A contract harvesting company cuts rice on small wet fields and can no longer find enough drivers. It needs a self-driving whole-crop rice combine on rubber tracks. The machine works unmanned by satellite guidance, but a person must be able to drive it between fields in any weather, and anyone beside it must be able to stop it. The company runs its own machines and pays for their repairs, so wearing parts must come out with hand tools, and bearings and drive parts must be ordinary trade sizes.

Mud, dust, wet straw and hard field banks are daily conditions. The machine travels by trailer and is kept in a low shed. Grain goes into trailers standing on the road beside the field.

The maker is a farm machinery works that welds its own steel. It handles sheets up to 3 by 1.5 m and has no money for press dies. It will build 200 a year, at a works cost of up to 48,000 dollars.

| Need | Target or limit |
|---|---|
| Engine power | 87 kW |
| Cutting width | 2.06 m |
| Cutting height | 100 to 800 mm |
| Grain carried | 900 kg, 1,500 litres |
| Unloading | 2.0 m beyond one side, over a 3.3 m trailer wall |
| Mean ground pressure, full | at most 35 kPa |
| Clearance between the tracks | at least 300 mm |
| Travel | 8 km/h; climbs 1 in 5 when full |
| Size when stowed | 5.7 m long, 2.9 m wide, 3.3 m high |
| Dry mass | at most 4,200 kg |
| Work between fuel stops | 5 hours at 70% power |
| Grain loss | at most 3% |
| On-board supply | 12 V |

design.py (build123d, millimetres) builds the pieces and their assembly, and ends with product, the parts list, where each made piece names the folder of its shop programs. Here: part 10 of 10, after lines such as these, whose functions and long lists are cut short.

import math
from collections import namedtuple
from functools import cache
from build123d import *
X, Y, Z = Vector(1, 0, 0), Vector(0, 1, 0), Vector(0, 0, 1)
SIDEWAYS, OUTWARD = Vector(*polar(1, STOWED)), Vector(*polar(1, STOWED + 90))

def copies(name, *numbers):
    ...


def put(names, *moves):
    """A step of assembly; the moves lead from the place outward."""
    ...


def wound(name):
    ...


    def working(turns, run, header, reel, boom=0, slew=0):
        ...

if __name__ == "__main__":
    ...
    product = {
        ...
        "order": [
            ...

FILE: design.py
            {"group": "inner boom stub", "steps": [
                put(["Stub shaft-2"]),
                put(["Boom core plug-1"], OUTWARD * -120),
                put(["Boom core plug-2"], OUTWARD * 110),
            ]},
            {"group": "outer boom stub", "steps": [
                put(["Stub shaft-3"]),
                put(["Boom core plug-3"], OUTWARD * 130),
                put(["Boom core plug-4"], OUTWARD * -100),
            ]},
            {"group": "boom screw", "steps": [
                put(["Boom screw shaft-1"]),
                put(["@outer boom stub"], OUTWARD * 240),
                put(["@inner boom stub"], OUTWARD * -250),
                put(["Boom flighting-1"], OUTWARD * 3390),
            ]},
            {"group": "boom screw with pin", "steps": [
                put(["@boom screw"]),
                put(["Spring pin-41"], SIDEWAYS * 140),
            ]},
            {"group": "boom tube", "steps": [
                put(["Boom tube-1"]),
                put(["Boom band-1"], OUTWARD * 1340),
                put(["Boom band-2"], OUTWARD * 1250),
                put(["Boom sleeve-1"], OUTWARD * -320),
                put(["Boom cheek-2"], OUTWARD * -400),
                put(["Boom cheek-1"], OUTWARD * -300),
                put(["Fork plate-1"], X * 240),
                put(["Cylinder lug-3"], SIDEWAYS * 140),
                put(["Cylinder lug-4"], SIDEWAYS * 90),
                put(["Tube flange-7"], OUTWARD * -150),
                put(["Spout back-1"], Z * 270),
                put(["Weld nut M8-38"], OUTWARD * 20),
                put(["Spout hood-1"], Z * 270),
                put(["Spout end-1"], Z * 270),
                put(["Weld nut M8-39"], OUTWARD * -12, Z * -40),
                put(["Weld nut M10-19", "Weld nut M10-20"], OUTWARD * -3260),
            ]},
            {"group": "boom", "steps": [
                put(["@boom elbow"]),
                put(["Bevel box-6", "Bevel socket-11", "Bevel socket-12"], OUTWARD * 510),
                put(["Bolt M10x20-11", "Bolt M10x20-12"], OUTWARD * -100),
                put(["@boom screw with pin"], OUTWARD * 370),
                put(["@boom tube"], OUTWARD * 3270),
                put(["Bolt M8x25-9"], OUTWARD * -35, Z * 100),
                put([*copies("Bolt M8x25", *range(10, 16))], OUTWARD * -530),
                put(["Bolt M8x25-16"], OUTWARD * -35, X * 210),
                put([*copies("Nut M8", *range(13, 17))], OUTWARD * 14, Z * 100),
                put([*copies("Nut M8", 17, 18, 19)], OUTWARD * 14, Z * -110),
                put(["Nut M8-20"], OUTWARD * 14, SIDEWAYS * 220),
                put(["Flange bearing-15", "Bearing insert-15"], OUTWARD * 110),
                put(["Bolt M10x30-25", "Bolt M10x30-26"], OUTWARD * 70),
                put(["Set screw-15"], Z * -150),
                put(["Spout sleeve-1"], Z * -40),
                put(["Sleeve band-1"], Z * -290),
                put(["Bolt M8x20-5"], OUTWARD * -30, X * 110),
                put(["Bolt M8x20-6"], OUTWARD * 40),
                put(["Elbow hatch-2"], Vector(-281.51, -169.15, -88)),
                put(["Bolt M8x16-168"], Vector(-8.87, -5.33, -38.64)),
                put(["Bolt M8x16-169"], Vector(-48.49, -29.13, 56.57)),
            ]},
            {"group": "unloader", "steps": [
                put(["@column head"]),
                put(["@elbow screw with pins"], SIDEWAYS * -230),
                put(["@boom"], SIDEWAYS * -290),
                put(["Keeper spacer-4", "Keeper spacer-5"], Z * 40),
                put(["Collar keeper-1"], Z * -380),
                put(["Keeper spacer-6", "Keeper spacer-7"], OUTWARD * -140),
                put(["Bolt M10x65-8", "Bolt M10x65-9"], SIDEWAYS * -120),
                put(["Collar keeper-2"], Z * 80),
                put(["Bolt M10x65-6", "Bolt M10x65-7"], SIDEWAYS * -120),
                put(["Boom cylinder-1", "Boom cylinder rod-1"], OUTWARD * 3330),
                put(["Cylinder pin-1", "Cylinder pin-2"], SIDEWAYS * 230),
                put([*copies("Spring pin", *range(54, 58))], OUTWARD * 3330),
            ]},
            {"group": "slew pinion", "steps": [
                put(["Slew pinion-1"]),
                put(["Weld-on hub-11"], X * -90),
            ]},
            {"group": "slew drive", "steps": [
                put(["Gear keeper-1"]),
                put(["Slew motor-1", "Slew motor shaft-1"], Z * 90),
                put(["Bolt M8x20-7", "Bolt M8x20-8"], Z * 260),
                put(["@slew pinion"], Z * -80),
                put(["Spring pin-28"], X * 70),
            ]},
            {"group": "slew guard", "steps": [
                put(["Slew guard-1"]),
                put(["Rear lamp-1"], Y * -20),
                put(["Bolt M8x16-98"], Y * 220),
            ]},
            {"group": "cab frame", "steps": [
                put(["Cab cross tube-6"]),
                put(["Cab cross tube-1"], X * 20),
                put(["Cab cross tube-7"], X * 20),
                put(["Dash tube-2"], Y * 20),
                put(["Leg-1", "Leg-2"], X * -140),
                put(["Leg-3", "Leg-4"], X * 70),
                put(["Leg foot-3", "Leg foot-4"], X * -70),
                put(["Leg foot-5", "Leg foot-6"], X * 110),
                put(["Cab cross tube-2"], X * 790),
                put(["Floor rail-1", "Floor rail-2"], Y * 70),
                put(["Cab cross tube-3"], Z * 70),
                put(["Cab floor-1"], Z * 360),
                put([*copies("Weld nut M8", *range(55, 67))], Z * -360),
                put(["Short pillar-1"], Z * 20),
                put(["Weld bush M8-11", "Weld bush M8-12"], Y * -30),
                put(["Short pillar-2"], Z * 20),
                put([*copies("Long pillar", *range(1, 5))], Z * 370),
                put([*copies("Weld bush M8", *range(7, 11))], X * 30),
                put(["Dash tube-1"], X * 840),
                put(["Screen pillar-1", "Screen pillar-2"], Vector(0, 4.24, 19.55)),
                put(["Roof rail-1"], Y * 1520),
                put(["Weld bush M8-13", "Weld bush M8-14"], Z * -17, X * -30),
                put(["Roof rail-2"], Y * 1520),
                put(["Cab cross tube-4", "Cab cross tube-5"], Z * 70),
                put(["Cab back-1"], Z * 1200),
                put(["Cab left wall-1"], X * -840),
                put([*copies("Weld nut M8", 109, 110, 111)], X * 840),
                put(["Cab right wall-1"], Z * 1600),
                put(["Exhaust pipe-1"], Z * 100),
                put(["Step hanger-1", "Step hanger-2"], X * -960),
                put(["Step-1"], X * -180),
                put(["Step-2"], X * 180),
                put(["Grab tube-1"], Y * 12, X * 40),
                put([*copies("Roof stay", *range(1, 5))], Z * 20),
                put([*copies("Short stand-off", *range(1, 5))], X * 20),
                put(["Header belt post-1"], X * -70),
                put(["Header belt post-2"], X * -60),
            ]},
            {"group": "antenna bar 1 with nuts", "steps": [
                put(["Antenna bar-1"]),
                put(["Weld bush M8-15", "Weld bush M8-16"], Z * 30),
            ]},
            {"group": "cab roof", "steps": [
                put(["Cab roof-1"]),
                put(["Antenna-2"], Z * 20),
                put(["Bolt M8x20-42", "Bolt M8x20-43"], Z * 80),
                put(["Nut M8-27", "Nut M8-28"], Z * -140),
            ]},
            {"group": "cab", "steps": [
                put(["@cab frame"]),
                put(["Grommet-1"], Z * 20),
                put(["Grommet-2"], Y * -20),
                put(["Controller base-1"], Z * 660),
                put([*copies("Board spacer", *range(1, 5))], Z * 660),
                put(["Controller board-1"], Z * 650),
                put([*copies("Bolt M3x16", *range(1, 5))], Z * 660),
                put(["Controller cover-1"], Z * 660),
                put(["Bolt M8x20-36", "Bolt M8x20-37"], Z * 680),
                put(["Guidance computer-1"], Z * 660),
                put(["Bolt M8x20-38", "Bolt M8x20-39"], Z * 680),
                put(["Seat-1"], Y * 685, Z * 660),
                put([*copies("Bolt M8x20", *range(32, 36))], Z * 30, X * 570),
                put(["Lever console-1"], Z * 1010),
                put(["Bolt M8x20-30", "Bolt M8x20-31"], Z * 1030),
                put(["Steering column-1"], Z * 1010),
                put(["Bolt M8x20-28", "Bolt M8x20-29"], Z * 1030),
                put(["Terminal-1"], X * -60),
                put(["Bolt M8x16-91", "Bolt M8x16-92"], Z * -26, X * -40),
                put(["Windscreen-1"], X * -840),
                put(["Rear window-1"], Z * 530),
                put(["Left window-1"], Z * 1030),
                put(["Quarter window-1"], Z * 1230),
                put(["Corner window-1"], Z * 1070),
                put(["Door hinge-1", "Door leaf-1"], Z * 1280),
                put(["Bolt M8x20-22", "Bolt M8x20-23"], X * 60),
                put(["Door hinge-2", "Door leaf-2"], Z * 390),
                put(["Bolt M8x20-24", "Bolt M8x20-25"], X * 60),
                put(["Cab door-1"], Z * 1580),
                put(["Latch body-2", "Door handle-2"], X * 50),
                put(["Button nut-3"], X * -70, Z * 840),
                put(["Latch cam-2"], X * -25, Z * 840),
                put(["Bolt M8x16-82"], X * -80, Z * 1500),
                put(["Air cleaner-1"], Z * 610),
                put(["Bolt M8x20-26", "Bolt M8x20-27"], Y * -220),
                put(["@cab roof"], Z * 140),
                put(["Bolt M8x20-20", "Bolt M8x20-21"], Z * 30),
                put(["@antenna bar 1 with nuts"], Z * 20),
                put(["Bolt M8x50-2", "Bolt M8x50-3"], Z * 60),
                put(["Antenna-1"], Z * 20),
                put(["Bolt M8x16-93", "Bolt M8x16-94"], Z * 70),
            ]},
            {"group": "header body", "steps": [
                put(["Header pan-1"]),
                put(["Header cheek-1"], Z * 550),
                put(["Header beam-1", "Header beam-2"], X * 2070),
                put(["Header cheek-2"], X * 1160),
                put(["Knife beam-1"], X * 2070),
                put(["Header end-1"], Z * 690),
                put(["Weld nut M10-25", "Weld nut M10-26"], X * 2070),
                put(["Header end-2"], Z * 690),
                put([*copies("Weld nut M10", 23, 24, 27, 28, 29, 30)], X * -13, Z * 400),
                put(["Header rib-1"], Y * -90),
                put(["Tapped pad-5", "Tapped pad-6"], Z * 510),
                put(["Cutter bar-1"], Z * 770),
                put(["Rocker bracket-1"], Z * 780),
                put(["Divider seat-1", "Divider seat-2"], Z * 710),
                put(["Cylinder lug-7", "Cylinder lug-8"], Z * 620),
                put([*copies("Long stand-off", 1, 2, 3)], X * 20),
                put(["Middle belt post-4"], X * 20),
                put(["Short stand-off-5", "Short stand-off-6"], X * 20),
            ]},
            {"group": "shaft disc", "steps": [
                put(["Cross auger disc-2"]),
                put(["Weld-on hub-13"], X * 20),
            ]},
            {"group": "cross auger", "steps": [
                put(["Cross auger drum-1"]),
                put(["@shaft disc"], X * 400),
                put(["Cross auger disc-3"], X * -1100),
                put(["Drum ring-1"], X * -30),
                put(["Cross auger disc-1"], X * 20),
                put(["Left flight-1"], X * 1930),
                put(["Right flight-1"], X * 1130),
                put(["Weld-on hub-5"], X * 20),
                put([*copies("Weld bush M8", 17, 18, 25, 26)], Z * -37, X * -620),
                put([*copies("Weld bush M8", 19, 20, 27, 28)], Y * 37, X * -680),
                put([*copies("Weld bush M8", 21, 22, 29, 30)], Z * 37, X * -740),
                put([*copies("Weld bush M8", 23, 24, 31, 32)], Y * -37, X * -800),
            ]},
            {"group": "auger sprocket", "steps": [
                put(["Large sprocket-1"]),
                put(["Weld-on hub-7"], X * 20),
            ]},
            {"group": "jack sprocket", "steps": [
                put(["Small sprocket-3"]),
                put(["Weld-on hub-6"], X * 20),
            ]},
            {"group": "knife crank", "steps": [
                put(["Knife crank-1"]),
                put(["Weld-on hub-8"], X * -20),
            ]},
            {"group": "knife", "steps": [
                put(["Knife back-1"]),
                put(["Knife section-1"], Z * 20),
                put(["Knife section-2"], Z * 20),
                put(["Knife section-3"], Z * 20),
                put(["Knife section-4"], Z * 20),
                put(["Knife section-5"], Z * 20),
                put(["Knife section-6"], Z * 20),
                put(["Knife section-7"], Z * 20),
                put(["Knife section-8"], Z * 20),
                put(["Knife section-9"], Z * 20),
                put(["Knife section-10"], Z * 20),
                put(["Knife section-11"], Z * 20),
                put(["Knife section-12"], Z * 20),
                put(["Knife section-13"], Z * 20),
                put(["Knife section-14"], Z * 20),
                put(["Knife section-15"], Z * 20),
                put(["Knife section-16"], Z * 20),
                put(["Knife section-17"], Z * 20),
                put(["Knife section-18"], Z * 20),
                put(["Knife section-19"], Z * 20),
                put(["Knife section-20"], Z * 20),
                put(["Knife section-21"], Z * 20),
                put(["Knife section-22"], Z * 20),
                put(["Knife section-23"], Z * 20),
                put(["Knife section-24"], Z * 20),
                put(["Knife section-25"], Z * 20),
                put(["Knife section-26"], Z * 20),
                put([*copies("Knife rivet", *range(1, 53))], Z * 20),
            ]},
            {"group": "reel arms", "steps": [
                put(["Arm tube-1"]),
                put(["Reel arm-1"], Z * 180),
                put(["Reel arm-2"], Z * 180),
                put(["Arm stand-off-1", "Arm stand-off-2"], X * 20),
                put(["Middle belt post-5"], X * 20),
            ]},
            {"group": "left spider", "steps": [
                put(["Reel spider-1"]),
                put(["Weld-on hub-9"], X * 20),
            ]},
            {"group": "left spider with bushes", "steps": [
                put(["@left spider"]),
                put([*copies("Bar bush", *range(1, 6))], X * -20),
            ]},
            {"group": "tine bar 1", "steps": [
                put(["Tine bar-1"]),
                put([*copies("Tine", *range(1, 15))], Y * 40),
                put([*copies("Bolt M8x50", *range(4, 18))], Y * 60),
                put([*copies("Nut M8", *range(29, 43))], Y * -30),
            ]},
            {"group": "tine bar 2", "steps": [
                put(["Tine bar-2"]),
                put([*copies("Tine", *range(15, 29))], Y * 40),
                put([*copies("Bolt M8x50", *range(18, 32))], Y * 60),
                put([*copies("Nut M8", *range(43, 57))], Y * -30),
            ]},
            {"group": "tine bar 3", "steps": [
                put(["Tine bar-3"]),
                put([*copies("Tine", *range(29, 43))], Y * 40),
                put([*copies("Bolt M8x50", *range(32, 46))], Y * 60),
                put([*copies("Nut M8", *range(57, 71))], Y * -30),
            ]},
            {"group": "tine bar 4", "steps": [
                put(["Tine bar-4"]),
                put([*copies("Tine", *range(43, 57))], Y * 40),
                put([*copies("Bolt M8x50", *range(46, 60))], Y * 60),
                put([*copies("Nut M8", *range(71, 85))], Y * -30),
            ]},
            {"group": "tine bar 5", "steps": [
                put(["Tine bar-5"]),
                put([*copies("Tine", *range(57, 71))], Y * 40),
                put([*copies("Bolt M8x50", *range(60, 74))], Y * 60),
                put([*copies("Nut M8", *range(85, 99))], Y * -30),
            ]},
            {"group": "right spider", "steps": [
                put(["Reel spider-2"]),
                put(["Weld-on hub-10"], X * -20),
            ]},
            {"group": "right spider with bushes", "steps": [
                put(["@right spider"]),
                put([*copies("Bar bush", *range(6, 11))], X * 20),
            ]},
            {"group": "reel", "steps": [
                put(["@left spider with bushes"]),
                put(["@tine bar 1"], X * 50),
                put(["@tine bar 2"], X * 50),
                put(["@tine bar 3"], X * 50),
                put(["@tine bar 4"], X * 50),
                put(["@tine bar 5"], X * 50),
                put(["@right spider with bushes"], X * 90),
                put([*copies("Tine crank", *range(1, 6))], X * 30),
                put([*copies("Spring pin", *range(44, 54))], Y * 70),
                put(["Feathering spider-1"], X * 20),
                put([*copies("Shoulder screw 16x10", *range(5, 10))], X * 40),
                put(["Reel cam-1"], X * 40),
            ]},
            {"group": "left divider", "steps": [
                put(["Divider seat-3"]),
                put(["Weld nut M10-33", "Weld nut M10-34"], Y * 20),
                put(["Divider-1"], Z * 350),
                put(["Divider flank-1"], Z * 350),
            ]},
            {"group": "right divider", "steps": [
                put(["Divider seat-4"]),
                put(["Weld nut M10-35", "Weld nut M10-36"], Y * 20),
                put(["Divider-2"], Z * 350),
                put(["Divider flank-2"], Z * 350),
            ]},
            {"group": "crank axle", "steps": [
                put(["Crank axle-1"]),
                put(["Crank web-1"], X * 30),
            ]},
            {"group": "crank stub", "steps": [
                put(["Stub shaft-4"]),
                put(["Crank web-2"], X * -30),
            ]},
            {"group": "drum cover with nuts", "steps": [
                put(["Cross auger disc-4"]),
                put(["Weld nut M10-21", "Weld nut M10-22"], X * -20),
            ]},
            {"group": "crank holder", "steps": [
                put(["Crank holder-1"]),
                put(["Weld-on hub-12"], X * 20),
            ]},
            {"group": "drum cover", "steps": [
                put(["@drum cover with nuts"]),
                put(["Flange bearing-18", "Bearing insert-18"], X * 20),
                put(["Bolt M10x30-31", "Bolt M10x30-32"], X * 50),
            ]},
            {"group": "finger crank", "steps": [
                put(["Finger crank-1"]),
                put(["Finger hub-1"], X * -100),
                put(["Finger hub-2"], X * 460),
                put(["Finger hub-3"], X * 400),
                put(["Finger hub-4"], X * 340),
                put(["Finger hub-5"], X * 280),
                put(["Finger hub-6"], X * 220),
                put(["Finger hub-7"], X * 160),
                put(["Finger hub-8"], X * 100),
                put(["@crank axle"], X * -40),
                put(["@crank stub"], X * 40),
                put(["Spring pin-62", "Spring pin-63"], Vector(0, -33.81, -72.5)),
                put(["@drum cover"], X * -120),
                put(["Set screw-18"], Y * -20),
            ]},
            {"group": "cross auger with fingers", "steps": [
                put(["@cross auger"]),
                put(["Bar bush-11"], X * -1100),
                put(["@finger crank"], X * -1050),
                put([*copies("Bolt M8x16", *range(162, 166))], X * -30),
                put(["@crank holder"], X * -70),
                put(["Spring pin-29"], Z * 70),
                put(["Finger guide-1", "Finger guide-5"], Z * 20),
                put(["Bolt M8x16-146", "Bolt M8x16-147"], Z * 30),
                put(["Bolt M8x16-154", "Bolt M8x16-155"], Z * 30),
                put(["Finger guide-2", "Finger guide-6"], Y * -20),
                put(["Bolt M8x16-148", "Bolt M8x16-149"], Y * -30),
                put(["Bolt M8x16-156", "Bolt M8x16-157"], Y * -30),
                put(["Finger guide-3", "Finger guide-7"], Z * -20),
                put(["Bolt M8x16-150", "Bolt M8x16-151"], Z * -30),
                put(["Bolt M8x16-158", "Bolt M8x16-159"], Z * -30),
                put(["Finger guide-4", "Finger guide-8"], Y * 20),
                put(["Bolt M8x16-152", "Bolt M8x16-153"], Y * 30),
                put(["Bolt M8x16-160", "Bolt M8x16-161"], Y * 30),
                put(["Auger finger-1", "Auger finger-5"], Vector(0, -37.62, 165.79)),
                put(["Auger finger-2", "Auger finger-6"], Vector(0, -179.2, 16.91)),
                put(["Auger finger-3", "Auger finger-7"], Vector(0, -35.95, -124.93)),
                put(["Auger finger-4", "Auger finger-8"], Vector(0, 108.64, 17.23)),
            ]},
            {"group": "knife rocker", "steps": [
                put(["Knife rocker-1"]),
                put(["Bronze bush-5"], Z * 30),
                put(["Bronze bush-6"], Z * 30),
            ]},
            {"group": "header", "steps": [
                put(["@header body"]),
                put(["@cross auger with fingers"], Z * 630),
                put(["Bolt M10x20-34", "Bolt M10x20-35"], X * -40),
                put(["Cross auger shaft-1"], X * 2120),
                put(["Spring pin-22"], Z * 420),
                put(["Flange bearing-19", "Bearing insert-19"], X * 170),
                put(["Bolt M10x30-33", "Bolt M10x30-34"], X * 50),
                put(["Set screw-19"], Z * 40),
                put(["@auger sprocket"], X * 120),
                put(["Spring pin-24"], Z * 70),
                put(["Flange bearing-23", "Bearing insert-23"], Z * 440),
                put(["Bolt M10x30-41", "Bolt M10x30-42"], X * 41, Y * -20),
                put(["Jack shaft-1"], X * 1070),
                put(["Flange bearing-22", "Bearing insert-22"], X * 180),
                put(["Bolt M10x30-39", "Bolt M10x30-40"], X * 50),
                put(["Set screw-22"], Y * -40),
                put(["Set screw-23"], Y * -40),
                put(["@jack sprocket"], X * 130),
                put(["Spring pin-23"], Z * 70),
                wound("Auger chain-1"),
                put(["@knife crank"], X * 60),
                put(["Spring pin-25"], Z * 70),
                put(["Medium pulley-1"], X * -100, Y * -60),
                put(["Spring pin-14"], Z * 140),
                put(["Small pulley-7"], X * 70),
                put(["Spring pin-15"], Z * 110),
                put(["@knife"], X * 2040),
                put(["Knife guard-1"], Y * 130),
                put(["Bolt M10x30-51", "Bolt M10x30-52"], Z * -50),
                put(["Nut M10-11", "Nut M10-12"], Z * 30),
                put(["Knife guard-2"], Y * 130),
                put(["Knife clip-1"], Z * 30),
                put(["Bolt M10x40-3", "Bolt M10x40-4"], Z * -50),
                put(["Nut M10-27", "Nut M10-28"], Z * 40),
                put(["Knife guard-3"], Y * 130),
                put(["Bolt M10x30-53", "Bolt M10x30-54"], Z * -50),
                put(["Nut M10-13", "Nut M10-14"], Z * 30),
                put(["Knife guard-4"], Y * 130),
                put(["Knife clip-2"], Z * 30),
                put(["Bolt M10x40-5", "Bolt M10x40-6"], Z * -50),
                put(["Nut M10-29", "Nut M10-30"], Z * 40),
                put(["Knife guard-5"], Y * 130),
                put(["Bolt M10x30-55", "Bolt M10x30-56"], Z * -50),
                put(["Nut M10-15", "Nut M10-16"], Z * 30),
                put(["Knife guard-6"], Y * 130),
                put(["Bolt M10x30-57", "Bolt M10x30-58"], Z * -50),
                put(["Nut M10-17", "Nut M10-18"], Z * 30),
                put(["Knife guard-7"], Y * 130),
                put(["Knife clip-3"], Z * 30),
                put(["Bolt M10x40-7", "Bolt M10x40-8"], Z * -50),
                put(["Nut M10-31", "Nut M10-32"], Z * 40),
                put(["Knife guard-8"], Y * 130),
                put(["Bolt M10x30-59", "Bolt M10x30-60"], Z * -50),
                put(["Nut M10-19", "Nut M10-20"], Z * 30),
                put(["Knife guard-9"], Y * 130),
                put(["Bolt M10x30-61", "Bolt M10x30-62"], Z * -50),
                put(["Nut M10-21", "Nut M10-22"], Z * 30),
                put(["Knife guard-10"], Y * 130),
                put(["Knife clip-4"], Z * 30),
                put(["Bolt M10x40-9", "Bolt M10x40-10"], Z * -50),
                put(["Nut M10-33", "Nut M10-34"], Z * 40),
                put(["Knife guard-11"], Y * 130),
                put(["Bolt M10x30-63", "Bolt M10x30-64"], Z * -50),
                put(["Nut M10-23", "Nut M10-24"], Z * 30),
                put(["Knife guard-12"], Y * 130),
                put(["Knife clip-5"], Z * 30),
                put(["Bolt M10x40-11", "Bolt M10x40-12"], Z * -50),
                put(["Nut M10-35", "Nut M10-36"], Z * 40),
                put(["Knife guard-13"], Y * 130),
                put(["Bolt M10x30-65", "Bolt M10x30-66"], Z * -50),
                put(["Nut M10-25", "Nut M10-26"], Z * 30),
                put(["Knife roller-1"], Z * 20),
                put(["@knife rocker"], X * 60),
                put(["Shoulder screw 16x10-10"], Z * -40),
                put(["Shoulder screw 16x20-1"], Z * 50),
                put(["Flange bearing-20", "Bearing insert-20"], X * -20),
                put(["Bolt M10x30-35", "Bolt M10x30-36"], X * -50),
                put(["Set screw-20"], Z * -40),
                put(["Flange bearing-21", "Bearing insert-21"], X * 20),
                put(["Bolt M10x30-37", "Bolt M10x30-38"], X * 50),
                put(["Set screw-21"], Z * 40),
                put(["@reel arms"], Z * 140),
                put(["Reel shaft-2"], X * 2220),
                put(["Flange bearing-24", "Bearing insert-24"], X * -50),
                put(["Bolt M10x30-43", "Bolt M10x30-44"], X * -50),
                put(["Set screw-24"], Z * -40),
                put(["Flange bearing-25", "Bearing insert-25"], X * 170),
                put(["Bolt M10x30-45", "Bolt M10x30-46"], X * 50),
                put(["Set screw-25"], Z * 40),
                put(["Reel cylinder-1", "Reel cylinder rod-1"], Vector(0, -84.37, 745.24)),
                put(["Shoulder screw 16x40-1"], X * -70),
                put(["Shoulder screw 16x40-3"], X * 74, Z * 30),
                put(["Reel cylinder-2", "Reel cylinder rod-2"], Vector(0, -84.37, 745.24)),
                put(["Shoulder screw 16x40-2"], X * 70),
                put(["Shoulder screw 16x40-4"], X * -74, Z * 30),
                put(["@reel"], Z * 280),
                put(["Reel shaft-1"], X * 2220),
                put(["Spring pin-26", "Spring pin-27"], Z * 70),
                put(["Keeper spacer-8"], Z * 440),
                put(["Keeper spacer-9"], Z * 440),
                put(["Keeper spacer-10"], Z * -520),
                put(["Keeper spacer-11"], Z * -520),
                put(["Flange bearing-26", "Bearing insert-26"], X * -50),
                put(["Bolt M10x40-2"], X * -60),
                put(["Nut M10-10"], X * 16, Y * 20),
                put(["Bolt M10x40-1"], X * -60),
                put(["Nut M10-9"], X * 16, Y * -20),
                put(["Set screw-26"], Z * -40),
                put(["Flange bearing-27", "Bearing insert-27"], X * 170),
                put(["Bolt M10x110-2"], X * 130),
                put(["Bolt M10x110-1"], X * 130),
                put(["Set screw-27"], Z * 40),
                put(["Large pulley-3"], X * 120),
                put(["Spring pin-16"], Z * 180),
                put(["Large pulley-4"], X * 70),
                put(["Spring pin-18"], Z * 180),
                put(["Tensioner-5", "Belt idler-5"], X * 20),
                put(["Bolt M10x90-5"], X * 110),
                put(["Tensioner-6", "Belt idler-6"], X * 120),
                put(["Bolt M10x90-6"], X * 110),
                wound("First reel belt-1"),
                put(["Chain guard-1"], X * 240),
                put(["Bolt M8x16-141", "Bolt M8x16-142"], X * 30),
                put(["Pitman-1", "Pitman ball-1", "Pitman ball-2"], X * 60),
                put(["Bolt M12x45-21"], X * 60),
                put(["Bolt M12x45-22"], Z * 240),
                put(["Small pulley-8"], X * 70),
                put(["Spring pin-17"], Z * 110),
                wound("Second reel belt-1"),
                put(["Header drive cover-1"], X * 90),
                put([*copies("Bolt M8x20", 9, 10, 11)], X * 40),
                put(["Reel drive cover-1"], X * 90),
                put(["Bolt M8x20-12", "Bolt M8x20-13"], X * 40),
                put(["@left divider"], X * -140),
                put(["Bolt M10x20-21", "Bolt M10x20-22"], Y * -400),
                put(["@right divider"], X * 140),
                put(["Bolt M10x20-23"], Y * -31, X * 30, Z * 20),
                put(["Bolt M10x20-24"], Y * -31, X * 60, Z * 30),
            ]},
            {"group": "fuel and oil tank", "steps": [
                put(["Fuel tank body-1"]),
                put(["Fuel tank wall-1"], X * -1130),
                put(["Tapped pad-8"], X * -160),
                put(["Tapped pad-9"], Z * -20),
                put(["Tapped pad-7"], Z * -20),
                put(["Tapped pad-10"], X * 260),
                put(["Oil tank rear-1"], Z * 540),
                put(["Weld nut M8-47", "Weld nut M8-48"], Y * 210),
                put(["Oil tank front-1"], Z * 540),
                put(["Weld nut M20-1"], Y * -22, Z * 80),
                put(["Bolt M20x20-1"], Y * 40),
                put(["Oil tank wall-1"], X * 250),
                put(["Fuel tank strap-1"], Z * 70),
            ]},
            {"group": "tanks", "steps": [
                put(["@fuel and oil tank"]),
                put(["Filler neck-1", "Filler cap-1"], Z * 20),
                put(["Sight gauge-1"], Z * 450),
                put(["Bolt M8x25-17", "Bolt M8x25-18"], Y * -40),
            ]},
            {"group": "skirt frame", "steps": [
                put(["Skirt rail-1"]),
                put([*copies("Weld bush M8", *range(1, 7))], Z * 30),
                put([*copies("Skirt bracket", 1, 2, 3)], X * -220),
                put(["Lamp post-1"], Z * 20),
                put(["Lamp bracket-1"], Z * 20),
            ]},
            {"group": "left door skin", "steps": [
                put(["Left door-1"]),
                put(["Latch cup-1"], X * 160),
                put(["Lid leaf-1", "Lid hinge-1"], Z * 20),
                put(["Lid leaf-2", "Lid hinge-2"], Z * 20),
                put(["Lid leaf-3", "Lid hinge-3"], Z * 20),
            ]},
            {"group": "left door", "steps": [
                put(["@left door skin"]),
                put(["Door handle-1", "Latch body-1"], X * -90),
                put(["Button nut-2"], X * 60),
                put(["Latch cam-1"], X * 30),
                put(["Bolt M8x16-81"], X * 40),
                put(["Button nut-1"], X * 120),
                put(["Stop button-1"], Y * -60),
            ]},
            {"group": "right skirt 1 with nuts", "steps": [
                put(["Right skirt-1"]),
                put([*copies("Weld nut M8", 52, 53, 54)], Vector(0, -0.81, -11.97), X * -180),
            ]},
            {"group": "right cover", "steps": [
                put(["Right cover-1"]),
                put(["Right eaves-1"], Z * 110),
            ]},
            {"group": "right side", "steps": [
                put(["@right skirt 1 with nuts"]),
                put(["@right cover"], Z * 130),
                put([*copies("Bolt M8x16", 88, 89, 90)], Vector(0, 1.76, 25.94), X * -170),
            ]},
            {"group": "engine door", "steps": [
                put(["Engine door-1"]),
                put(["Screen ring-1"], Z * 1280),
                put(["Small screen-1"], X * -110),
                put(["Suction arm-1"], Vector(0, -465.43, 65.42)),
            ]},
            {"group": "engine door with screen", "steps": [
                put(["@engine door"]),
                put(["Screen motor-1", "Round screen-1"], X * -140),
                put(["Weld nut M8-101", "Weld nut M8-102"], X * -110),
                put(["Bolt M8x16-131", "Bolt M8x16-132"], X * 30),
            ]},
            put(["@main frame"]),
            put(["Nut M16-9", "Nut M16-10"], Y * 1050),
            put(["Bolt M16x120-5", "Bolt M16x120-6"], Y * 1110),
            put(["@left idler fork"], Z * 220),
            put(["Bolt M16x120-1", "Bolt M16x120-2"], X * -140),
            put(["Nut M16-1", "Nut M16-2"], X * 45, Y * 20),
            put(["@right idler fork"], Z * 220),
            put(["Bolt M16x120-3", "Bolt M16x120-4"], X * -134, Y * 20),
            put(["Nut M16-3", "Nut M16-4"], X * 60),
            put(["Bearing outer-1", "Bearing inner-1"], X * -40),
            put(["Bearing outer-3", "Bearing inner-3"], X * -40),
            put(["Bearing outer-5", "Bearing inner-5"], X * -40),
            put(["Bearing outer-7", "Bearing inner-7"], X * -40),
            put(["Bearing outer-9", "Bearing inner-9"], X * -40),
            put(["Bearing outer-11", "Bearing inner-11"], X * -40),
            put(["Bearing outer-13", "Bearing inner-13"], X * -40),
            put(["Bearing outer-15", "Bearing inner-15"], X * -40),
            put(["Bearing outer-17", "Bearing inner-17"], X * -45, Z * 30),
            put(["Bearing outer-19", "Bearing inner-19"], X * -45, Y * 30),
            put(["Bearing outer-21", "Bearing inner-21"], X * -45, Z * 30),
            put(["Bearing outer-23", "Bearing inner-23"], X * -45, Y * 30),
            put(["Bearing outer-25", "Bearing inner-25"], X * -45, Y * 30),
            put(["Bearing outer-27", "Bearing inner-27"], X * -45, Z * 540),
            put(["Bearing outer-29", "Bearing inner-29"], X * -45, Z * 30),
            put(["Bearing outer-31", "Bearing inner-31"], X * -45, Z * 30),
            put([*copies("Roller axle", *range(1, 7), 8)], X * 257, Y * 30),
            put(["Roller axle-7"], X * 257, Z * -30),
            put([*copies("Roller axle", *range(9, 17))], X * 190),
            put(["Bearing outer-2", "Bearing inner-2"], X * 120, Z * 30),
            put(["Bearing outer-4", "Bearing inner-4"], X * 120, Y * 30),
            put(["Bearing outer-6", "Bearing inner-6"], X * 120, Z * 30),
            put(["Bearing outer-8", "Bearing inner-8"], X * 120, Y * 30),
            put(["Bearing outer-10", "Bearing inner-10"], X * 120, Y * 30),
            put(["Bearing outer-12", "Bearing inner-12"], X * 120, Z * 540),
            put(["Bearing outer-14", "Bearing inner-14"], X * 120, Z * 30),
            put(["Bearing outer-16", "Bearing inner-16"], X * 120, Z * 30),
            put(["Bearing outer-18", "Bearing inner-18"], X * 120),
            put(["Bearing outer-20", "Bearing inner-20"], X * 120),
            put(["Bearing outer-22", "Bearing inner-22"], X * 120),
            put(["Bearing outer-24", "Bearing inner-24"], X * 120),
            put(["Bearing outer-26", "Bearing inner-26"], X * 120),
            put(["Bearing outer-28", "Bearing inner-28"], X * 120),
            put(["Bearing outer-30", "Bearing inner-30"], X * 120),
            put(["Bearing outer-32", "Bearing inner-32"], X * 120),
            put([*copies("Mud seal", *range(1, 32, 2))], X * -100, Z * -20),
            put([*copies("Mud seal", *range(2, 33, 2))], X * 100, Z * -20),
            put([*copies("Track roller", *range(1, 14, 2))], X * -100),
            put([*copies("Track roller", 2, 6, 14)], X * 120, Z * 30),
            put([*copies("Track roller", 4, 8, 10, 12)], X * 120, Y * 30),
            put([*copies("Track roller", 15, 17, 21, 23, 25)], X * -120, Y * 30),
            put([*copies("Track roller", *range(16, 29, 2))], X * 100),
            put(["Track roller-19", "Track roller-27"], X * -120, Z * 30),
            put(["Idler wheel-1"], X * -100),
            put(["Idler wheel-2"], X * 120, Z * 30),
            put(["Idler wheel-3"], X * -120, Y * -30),
            put(["Idler wheel-4"], X * 100),
            put([*copies("Axle nut", *range(1, 16, 2))], X * -40),
            put([*copies("Axle nut", 2, 6, 8, 10, 12, 14, 16)], X * 29, Z * 50),
            put(["Axle nut-4"], X * 29, Y * 1280),
            put([*copies("Axle nut", 17, 21, 23, 25, 27, 29, 31)], X * -29, Z * 530),
            put([*copies("Axle nut", *range(18, 33, 2))], X * 40),
            put(["Axle nut-19"], X * -29, Y * 1280),
            put(["Transmission-1", "Drive axle-1", "Drive axle-2", "Transmission input-1"], Z * 390),
            put(["Bolt M16x60-1"], Y * 75, Z * 390),
            put(["Bolt M16x60-2", "Bolt M16x60-4"], Y * 370),
            put(["Bolt M16x60-3"], Y * 75, X * 450),
            put([*copies("Nut M16", 5, 6, 7)], Y * -40),
            put(["Nut M16-8"], Y * -25, Z * -130),
            put(["Drive sprocket-1"], X * -40),
            put([*copies("Bolt M12x45", *range(1, 9))], X * -60),
            put(["Drive sprocket-2"], X * 40),
            put([*copies("Bolt M12x45", *range(9, 17))], X * 60),
            wound("Track-1"),
            wound("Track-2"),
            put(["Key-4"], Z * 90),
            put(["Wide pulley-1"], X * 430),
            put(["Set screw-31"], Z * 120),
            put(["Battery-1"], Z * 20),
            put(["Bolt M8x25-19", "Bolt M8x25-20"], Z * 260),
            put(["Nut M8-21", "Nut M8-22"], Z * -30),
            put(["Fuse box-1"], Z * 20),
            put(["Bolt M8x25-21", "Bolt M8x25-22"], Z * 100),
            put(["Nut M8-23", "Nut M8-24"], Z * -110, X * 500),
            put(["Valve block-1"], Z * 20),
            put(["Bolt M8x25-23", "Bolt M8x25-24"], Z * 140),
            put(["Nut M8-25"], Z * -14, X * -60, Z * -30),
            put(["Nut M8-26"], Z * -14, X * -300, Z * 30),
            put(["Fuel filter-1"], Z * 20),
            put(["Bolt M8x16-95"], Z * 26, X * -40),
            put(["Bolt M8x16-96"], Z * 26, X * 40),
            put(["Bevel box-3", "Bevel socket-5", "Bevel socket-6"], Y * -20),
            put(["Bolt M10x30-47", "Bolt M10x30-48"], Y * 40),
            put(["Flange bearing-13", "Bearing insert-13"], Z * 100),
            put(["Unloader shaft-1"], X * -730),
            put(["Bolt M10x30-21", "Bolt M10x30-22"], X * 36, Z * 60),
            put(["Set screw-13"], Z * 40),
            put(["Spring pin-34"], Z * 100),
            put(["Unloader pulley-1"], X * -70, Z * 30),
            put(["Spring pin-1"], Z * 180),
            put(["@engine"], Z * 210),
            put(["Bolt M12x45-17"], Z * 57, X * 540),
            put(["Bolt M12x45-18"], Z * 57, Y * 380),
            put(["Bolt M12x45-19"], Z * 57, Y * -80),
            put(["Bolt M12x45-20"], Z * 870),
            put(["Nut M12-1", "Nut M12-2"], Y * -180),
            put(["Bolt M12x45-23", "Bolt M12x45-24"], X * -60),
            put(["Set screw-30"], Y * -140),
            put(["Bolt M8x16-175", "Bolt M8x16-176"], Z * 180),
            put(["@thresher"], Z * 460),
            put([*copies("Bolt M10x20", 13, 15, 16)], Z * 27, X * -160),
            put(["Bolt M10x20-14"], Z * 27, Y * 1320),
            put(["Bolt M10x20-17", "Bolt M10x20-18"], Z * 27, X * 60),
            put(["Bolt M10x20-19"], Z * 31, Y * -30, X * 60),
            put(["Bolt M10x20-20"], Z * 31, Y * 60, Z * 1220),
            put(["Wide tensioner-3", "Wide belt idler-3"], Z * -240),
            put(["Bolt M10x110-5"], X * 121, Z * -40),

            wound("Unloader belt-1"),
            put(["@feeder"], Y * 740),
            put(["Trunnion-1"], X * -320),
            put(["Trunnion-2"], X * 220, Y * 20),
            put(["Flange bearing-1", "Bearing insert-1"], X * -260),
            put(["Bolt M10x40-13", "Bolt M10x40-14"], X * -200),
            put(["Set screw-1"], Y * 130),
            put(["Flange bearing-2", "Bearing insert-2"], X * 150, Y * 20),
            put(["Bolt M10x40-15"], X * 51, Y * 140),
            put(["Bolt M10x40-16"], X * 1030),
            put(["Set screw-2"], Y * -12, Z * 450),
            put(["Triple pulley-3"], X * 100, Y * 20),
            put(["Spring pin-13"], Z * 85, X * 30),
            wound("Fan belt-1"),
            put(["@header clutch"], X * -120),
            put(["Bolt M8x16-177"], Y * 160),
            put(["Spring pin-6"], Z * -180),
            put(["Wide tensioner-5", "Wide belt idler-5"], X * -120),
            put(["Bolt M10x110-7"], X * -130),
            wound("Feeder belt-1"),
            put(["@grain tank"], Z * 1560),
            put(["Bolt M8x16-25", "Bolt M8x16-26"], X * -26, Z * 170),
            put(["Bolt M8x16-27", "Bolt M8x16-28"], X * -210),
            put(["Bolt M12x30-9", "Bolt M12x30-10"], Z * 38, X * 400),
            put([*copies("Bolt M12x30", *range(11, 15))], Z * 200),
            put(["@floor screw"], Y * -1490),
            put(["Spring pin-35", "Spring pin-36"], X * 260),
            put(["@column foot"], Y * -520),
            put(["Bolt M8x16-62", "Bolt M8x16-69"], Z * 26, X * 20),
            put([*copies("Bolt M8x16", 63, 64, 67, 68)], Z * 26, X * -630),
            put(["Bolt M8x16-65"], Z * 26, X * -60, Y * -80),
            put(["Bolt M8x16-66"], Z * 26, Y * -80),
            put(["@slew bearing"], Z * 600),
            put(["Bolt M10x30-49", "Bolt M10x30-50"], Z * 40),
            put([*copies("Bolt M8x25", 1, 2, 3, 6, 7, 8)], Z * 35, X * 170),
            put(["Bolt M8x25-4"], Z * 35, X * -60, Y * -80),
            put(["Bolt M8x25-5"], Z * 35, Y * -80),
            put([*copies("Nut M8", 5, 6, 11, 12)], Z * -14, X * 80),
            put(["Nut M8-7"], Z * -14, SIDEWAYS * 1040),
            put(["Nut M8-8"], Z * -14, X * -60, Y * -80),
            put(["Nut M8-9", "Nut M8-10"], Z * -14, Y * -80),
            put(["@column screw with pins"], Z * 880),
            put(["@cradle"], Z * 240),
            put(["Bolt M10x65-1", "Bolt M10x65-2"], Y * 80),
            put(["@unloader"], Z * 1030),
            put(["Keeper spacer-1", "Keeper spacer-2"], Z * 800),
            put(["Keeper spacer-3"], X * -1780),
            put(["@slew drive"], Z * 45, Y * -240),
            put(["Bolt M10x65-3", "Bolt M10x65-4"], Z * 820),
            put(["Bolt M10x65-5"], Z * 66, X * -1780),
            put(["@slew guard"], Y * -200),
            put(["Bolt M8x16-70", "Bolt M8x16-71"], Z * 820),
            put(["Header cylinder-1", "Header cylinder rod-1"], Vector(0, 917.13, -72.59)),
            put(["Cylinder pin-3"], X * -540),
            put(["Spring pin-58", "Spring pin-59"], Z * -390),
            put(["@header"], Y * 280),
            put(["Bolt M12x30-15"], X * -170, Y * -30),
            put(["Bolt M12x30-16"], X * -42, Z * -30, Y * -20),
            put(["Bolt M12x30-17", "Bolt M12x30-18"], X * -38, SIDEWAYS * -340),
            put([*copies("Bolt M12x30", *range(19, 23))], X * 38, Y * -60, Z * 30),
            put(["Cylinder pin-4"], X * 105, Z * -30),
            put(["Spring pin-60", "Spring pin-61"], Z * -80),
            put(["Wide tensioner-6", "Wide belt idler-6"], Z * 1490),
            put(["Bolt M10x110-8"], X * 130),
            wound("Header belt-1"),
            put(["Belt guard-1"], X * 230, Z * 1940),
            put(["Bolt M8x16-139", "Bolt M8x16-140"], X * 30),
            put(["@cab"], Y * 12, Z * 1880),
            put(["Radiator-1"], X * 270),
            put(["Bolt M10x20-1", "Bolt M10x20-2"], Z * 31, X * 170),
            put(["Bolt M12x30-23", "Bolt M12x30-25"], Z * 38, Y * 60, X * 920),
            put(["Bolt M12x30-24"], Z * 42, Y * 30, X * -1040),
            put(["Bolt M12x30-26"], Z * 42, Y * 60, X * 20),
            put(["Wide tensioner-1", "Wide belt idler-1"], Y * -70, X * -1030),
            put(["Bolt M10x110-3"], X * -1040),
            put(["Wide tensioner-2", "Wide belt idler-2"], X * -70, Y * -500, Z * -20),
            put(["Bolt M10x110-4"], X * -121, Z * 1020),
            wound("Travel belt-1"),
            wound("Work belt-1"),
            put(["Level switch-1"], Y * 85, Z * 700),
            put(["Bolt M8x20-40", "Bolt M8x20-41"], Y * 30, Z * 680),
            put(["@tanks"], Y * -190),
            put(["Bolt M10x20-36"], Y * -31, X * -360),
            put(["Straw hood-1"], Y * -160),
            put(["Bolt M12x20-13", "Bolt M12x20-15"], Z * -770),
            put(["Bolt M12x20-14"], Z * -32, X * -170),
            put(["Bolt M12x20-16"], Z * -32, X * 30, Z * -740),
            put(["Pulley hood-1"], X * -70, Z * 960),
            put([*copies("Bolt M8x16", 143, 144, 145)], X * -280),
            put(["Nose cover-1"], X * -1040),
            put(["Bolt M8x20-14", "Bolt M8x20-15"], Z * 650),
            put(["@skirt frame"], X * -230),
            put([*copies("Bolt M10x20", *range(25, 31))], X * -240),
            put(["Left skirt-1"], X * -100),
            put([*copies("Bolt M8x16", *range(75, 79))], Z * 1270),
            put(["Louvre panel-1"], X * -430),
            put(["Bolt M8x16-79", "Bolt M8x16-80"], Z * 22, Y * -620),
            put(["@left door"], Z * 1260),
            put([*copies("Bolt M8x16", *range(133, 139))], Z * 670),
            put(["Left panel-1"], Z * 1260),
            put([*copies("Bolt M8x16", 72, 73, 74)], Z * 670),
            put(["Mirror-1"], X * -130),
            put(["Bolt M8x16-83"], Z * -26, X * -30),
            put(["Work lamp-1"], X * -80),
            put(["Bolt M8x16-84"], Z * -30),
            put(["Turn signal-1"], X * -20),
            put(["Bolt M8x50-1"], X * 60, Z * -20),
            put(["@right side"], X * 190),
            put([*copies("Bolt M10x20", 31, 32, 33)], Z * 27, Y * -1670),
            put([*copies("Bolt M8x16", 85, 86, 87)], Z * 30),
            put(["@engine door with screen"], X * 110),
            put([*copies("Bolt M8x20", *range(16, 20))], X * 60),
        ],
        "show": [
            {"move": working(6, 150, -13, -5), "seconds": 1},
            {"move": working(36, 1100, -13, -5), "seconds": 2, "steady": True},
            {"move": working(42, 1250, 8, 12, 30), "seconds": 1},
            {"move": working(54, 1250, 8, 12, 30, 140), "seconds": 2},
        ],
    }
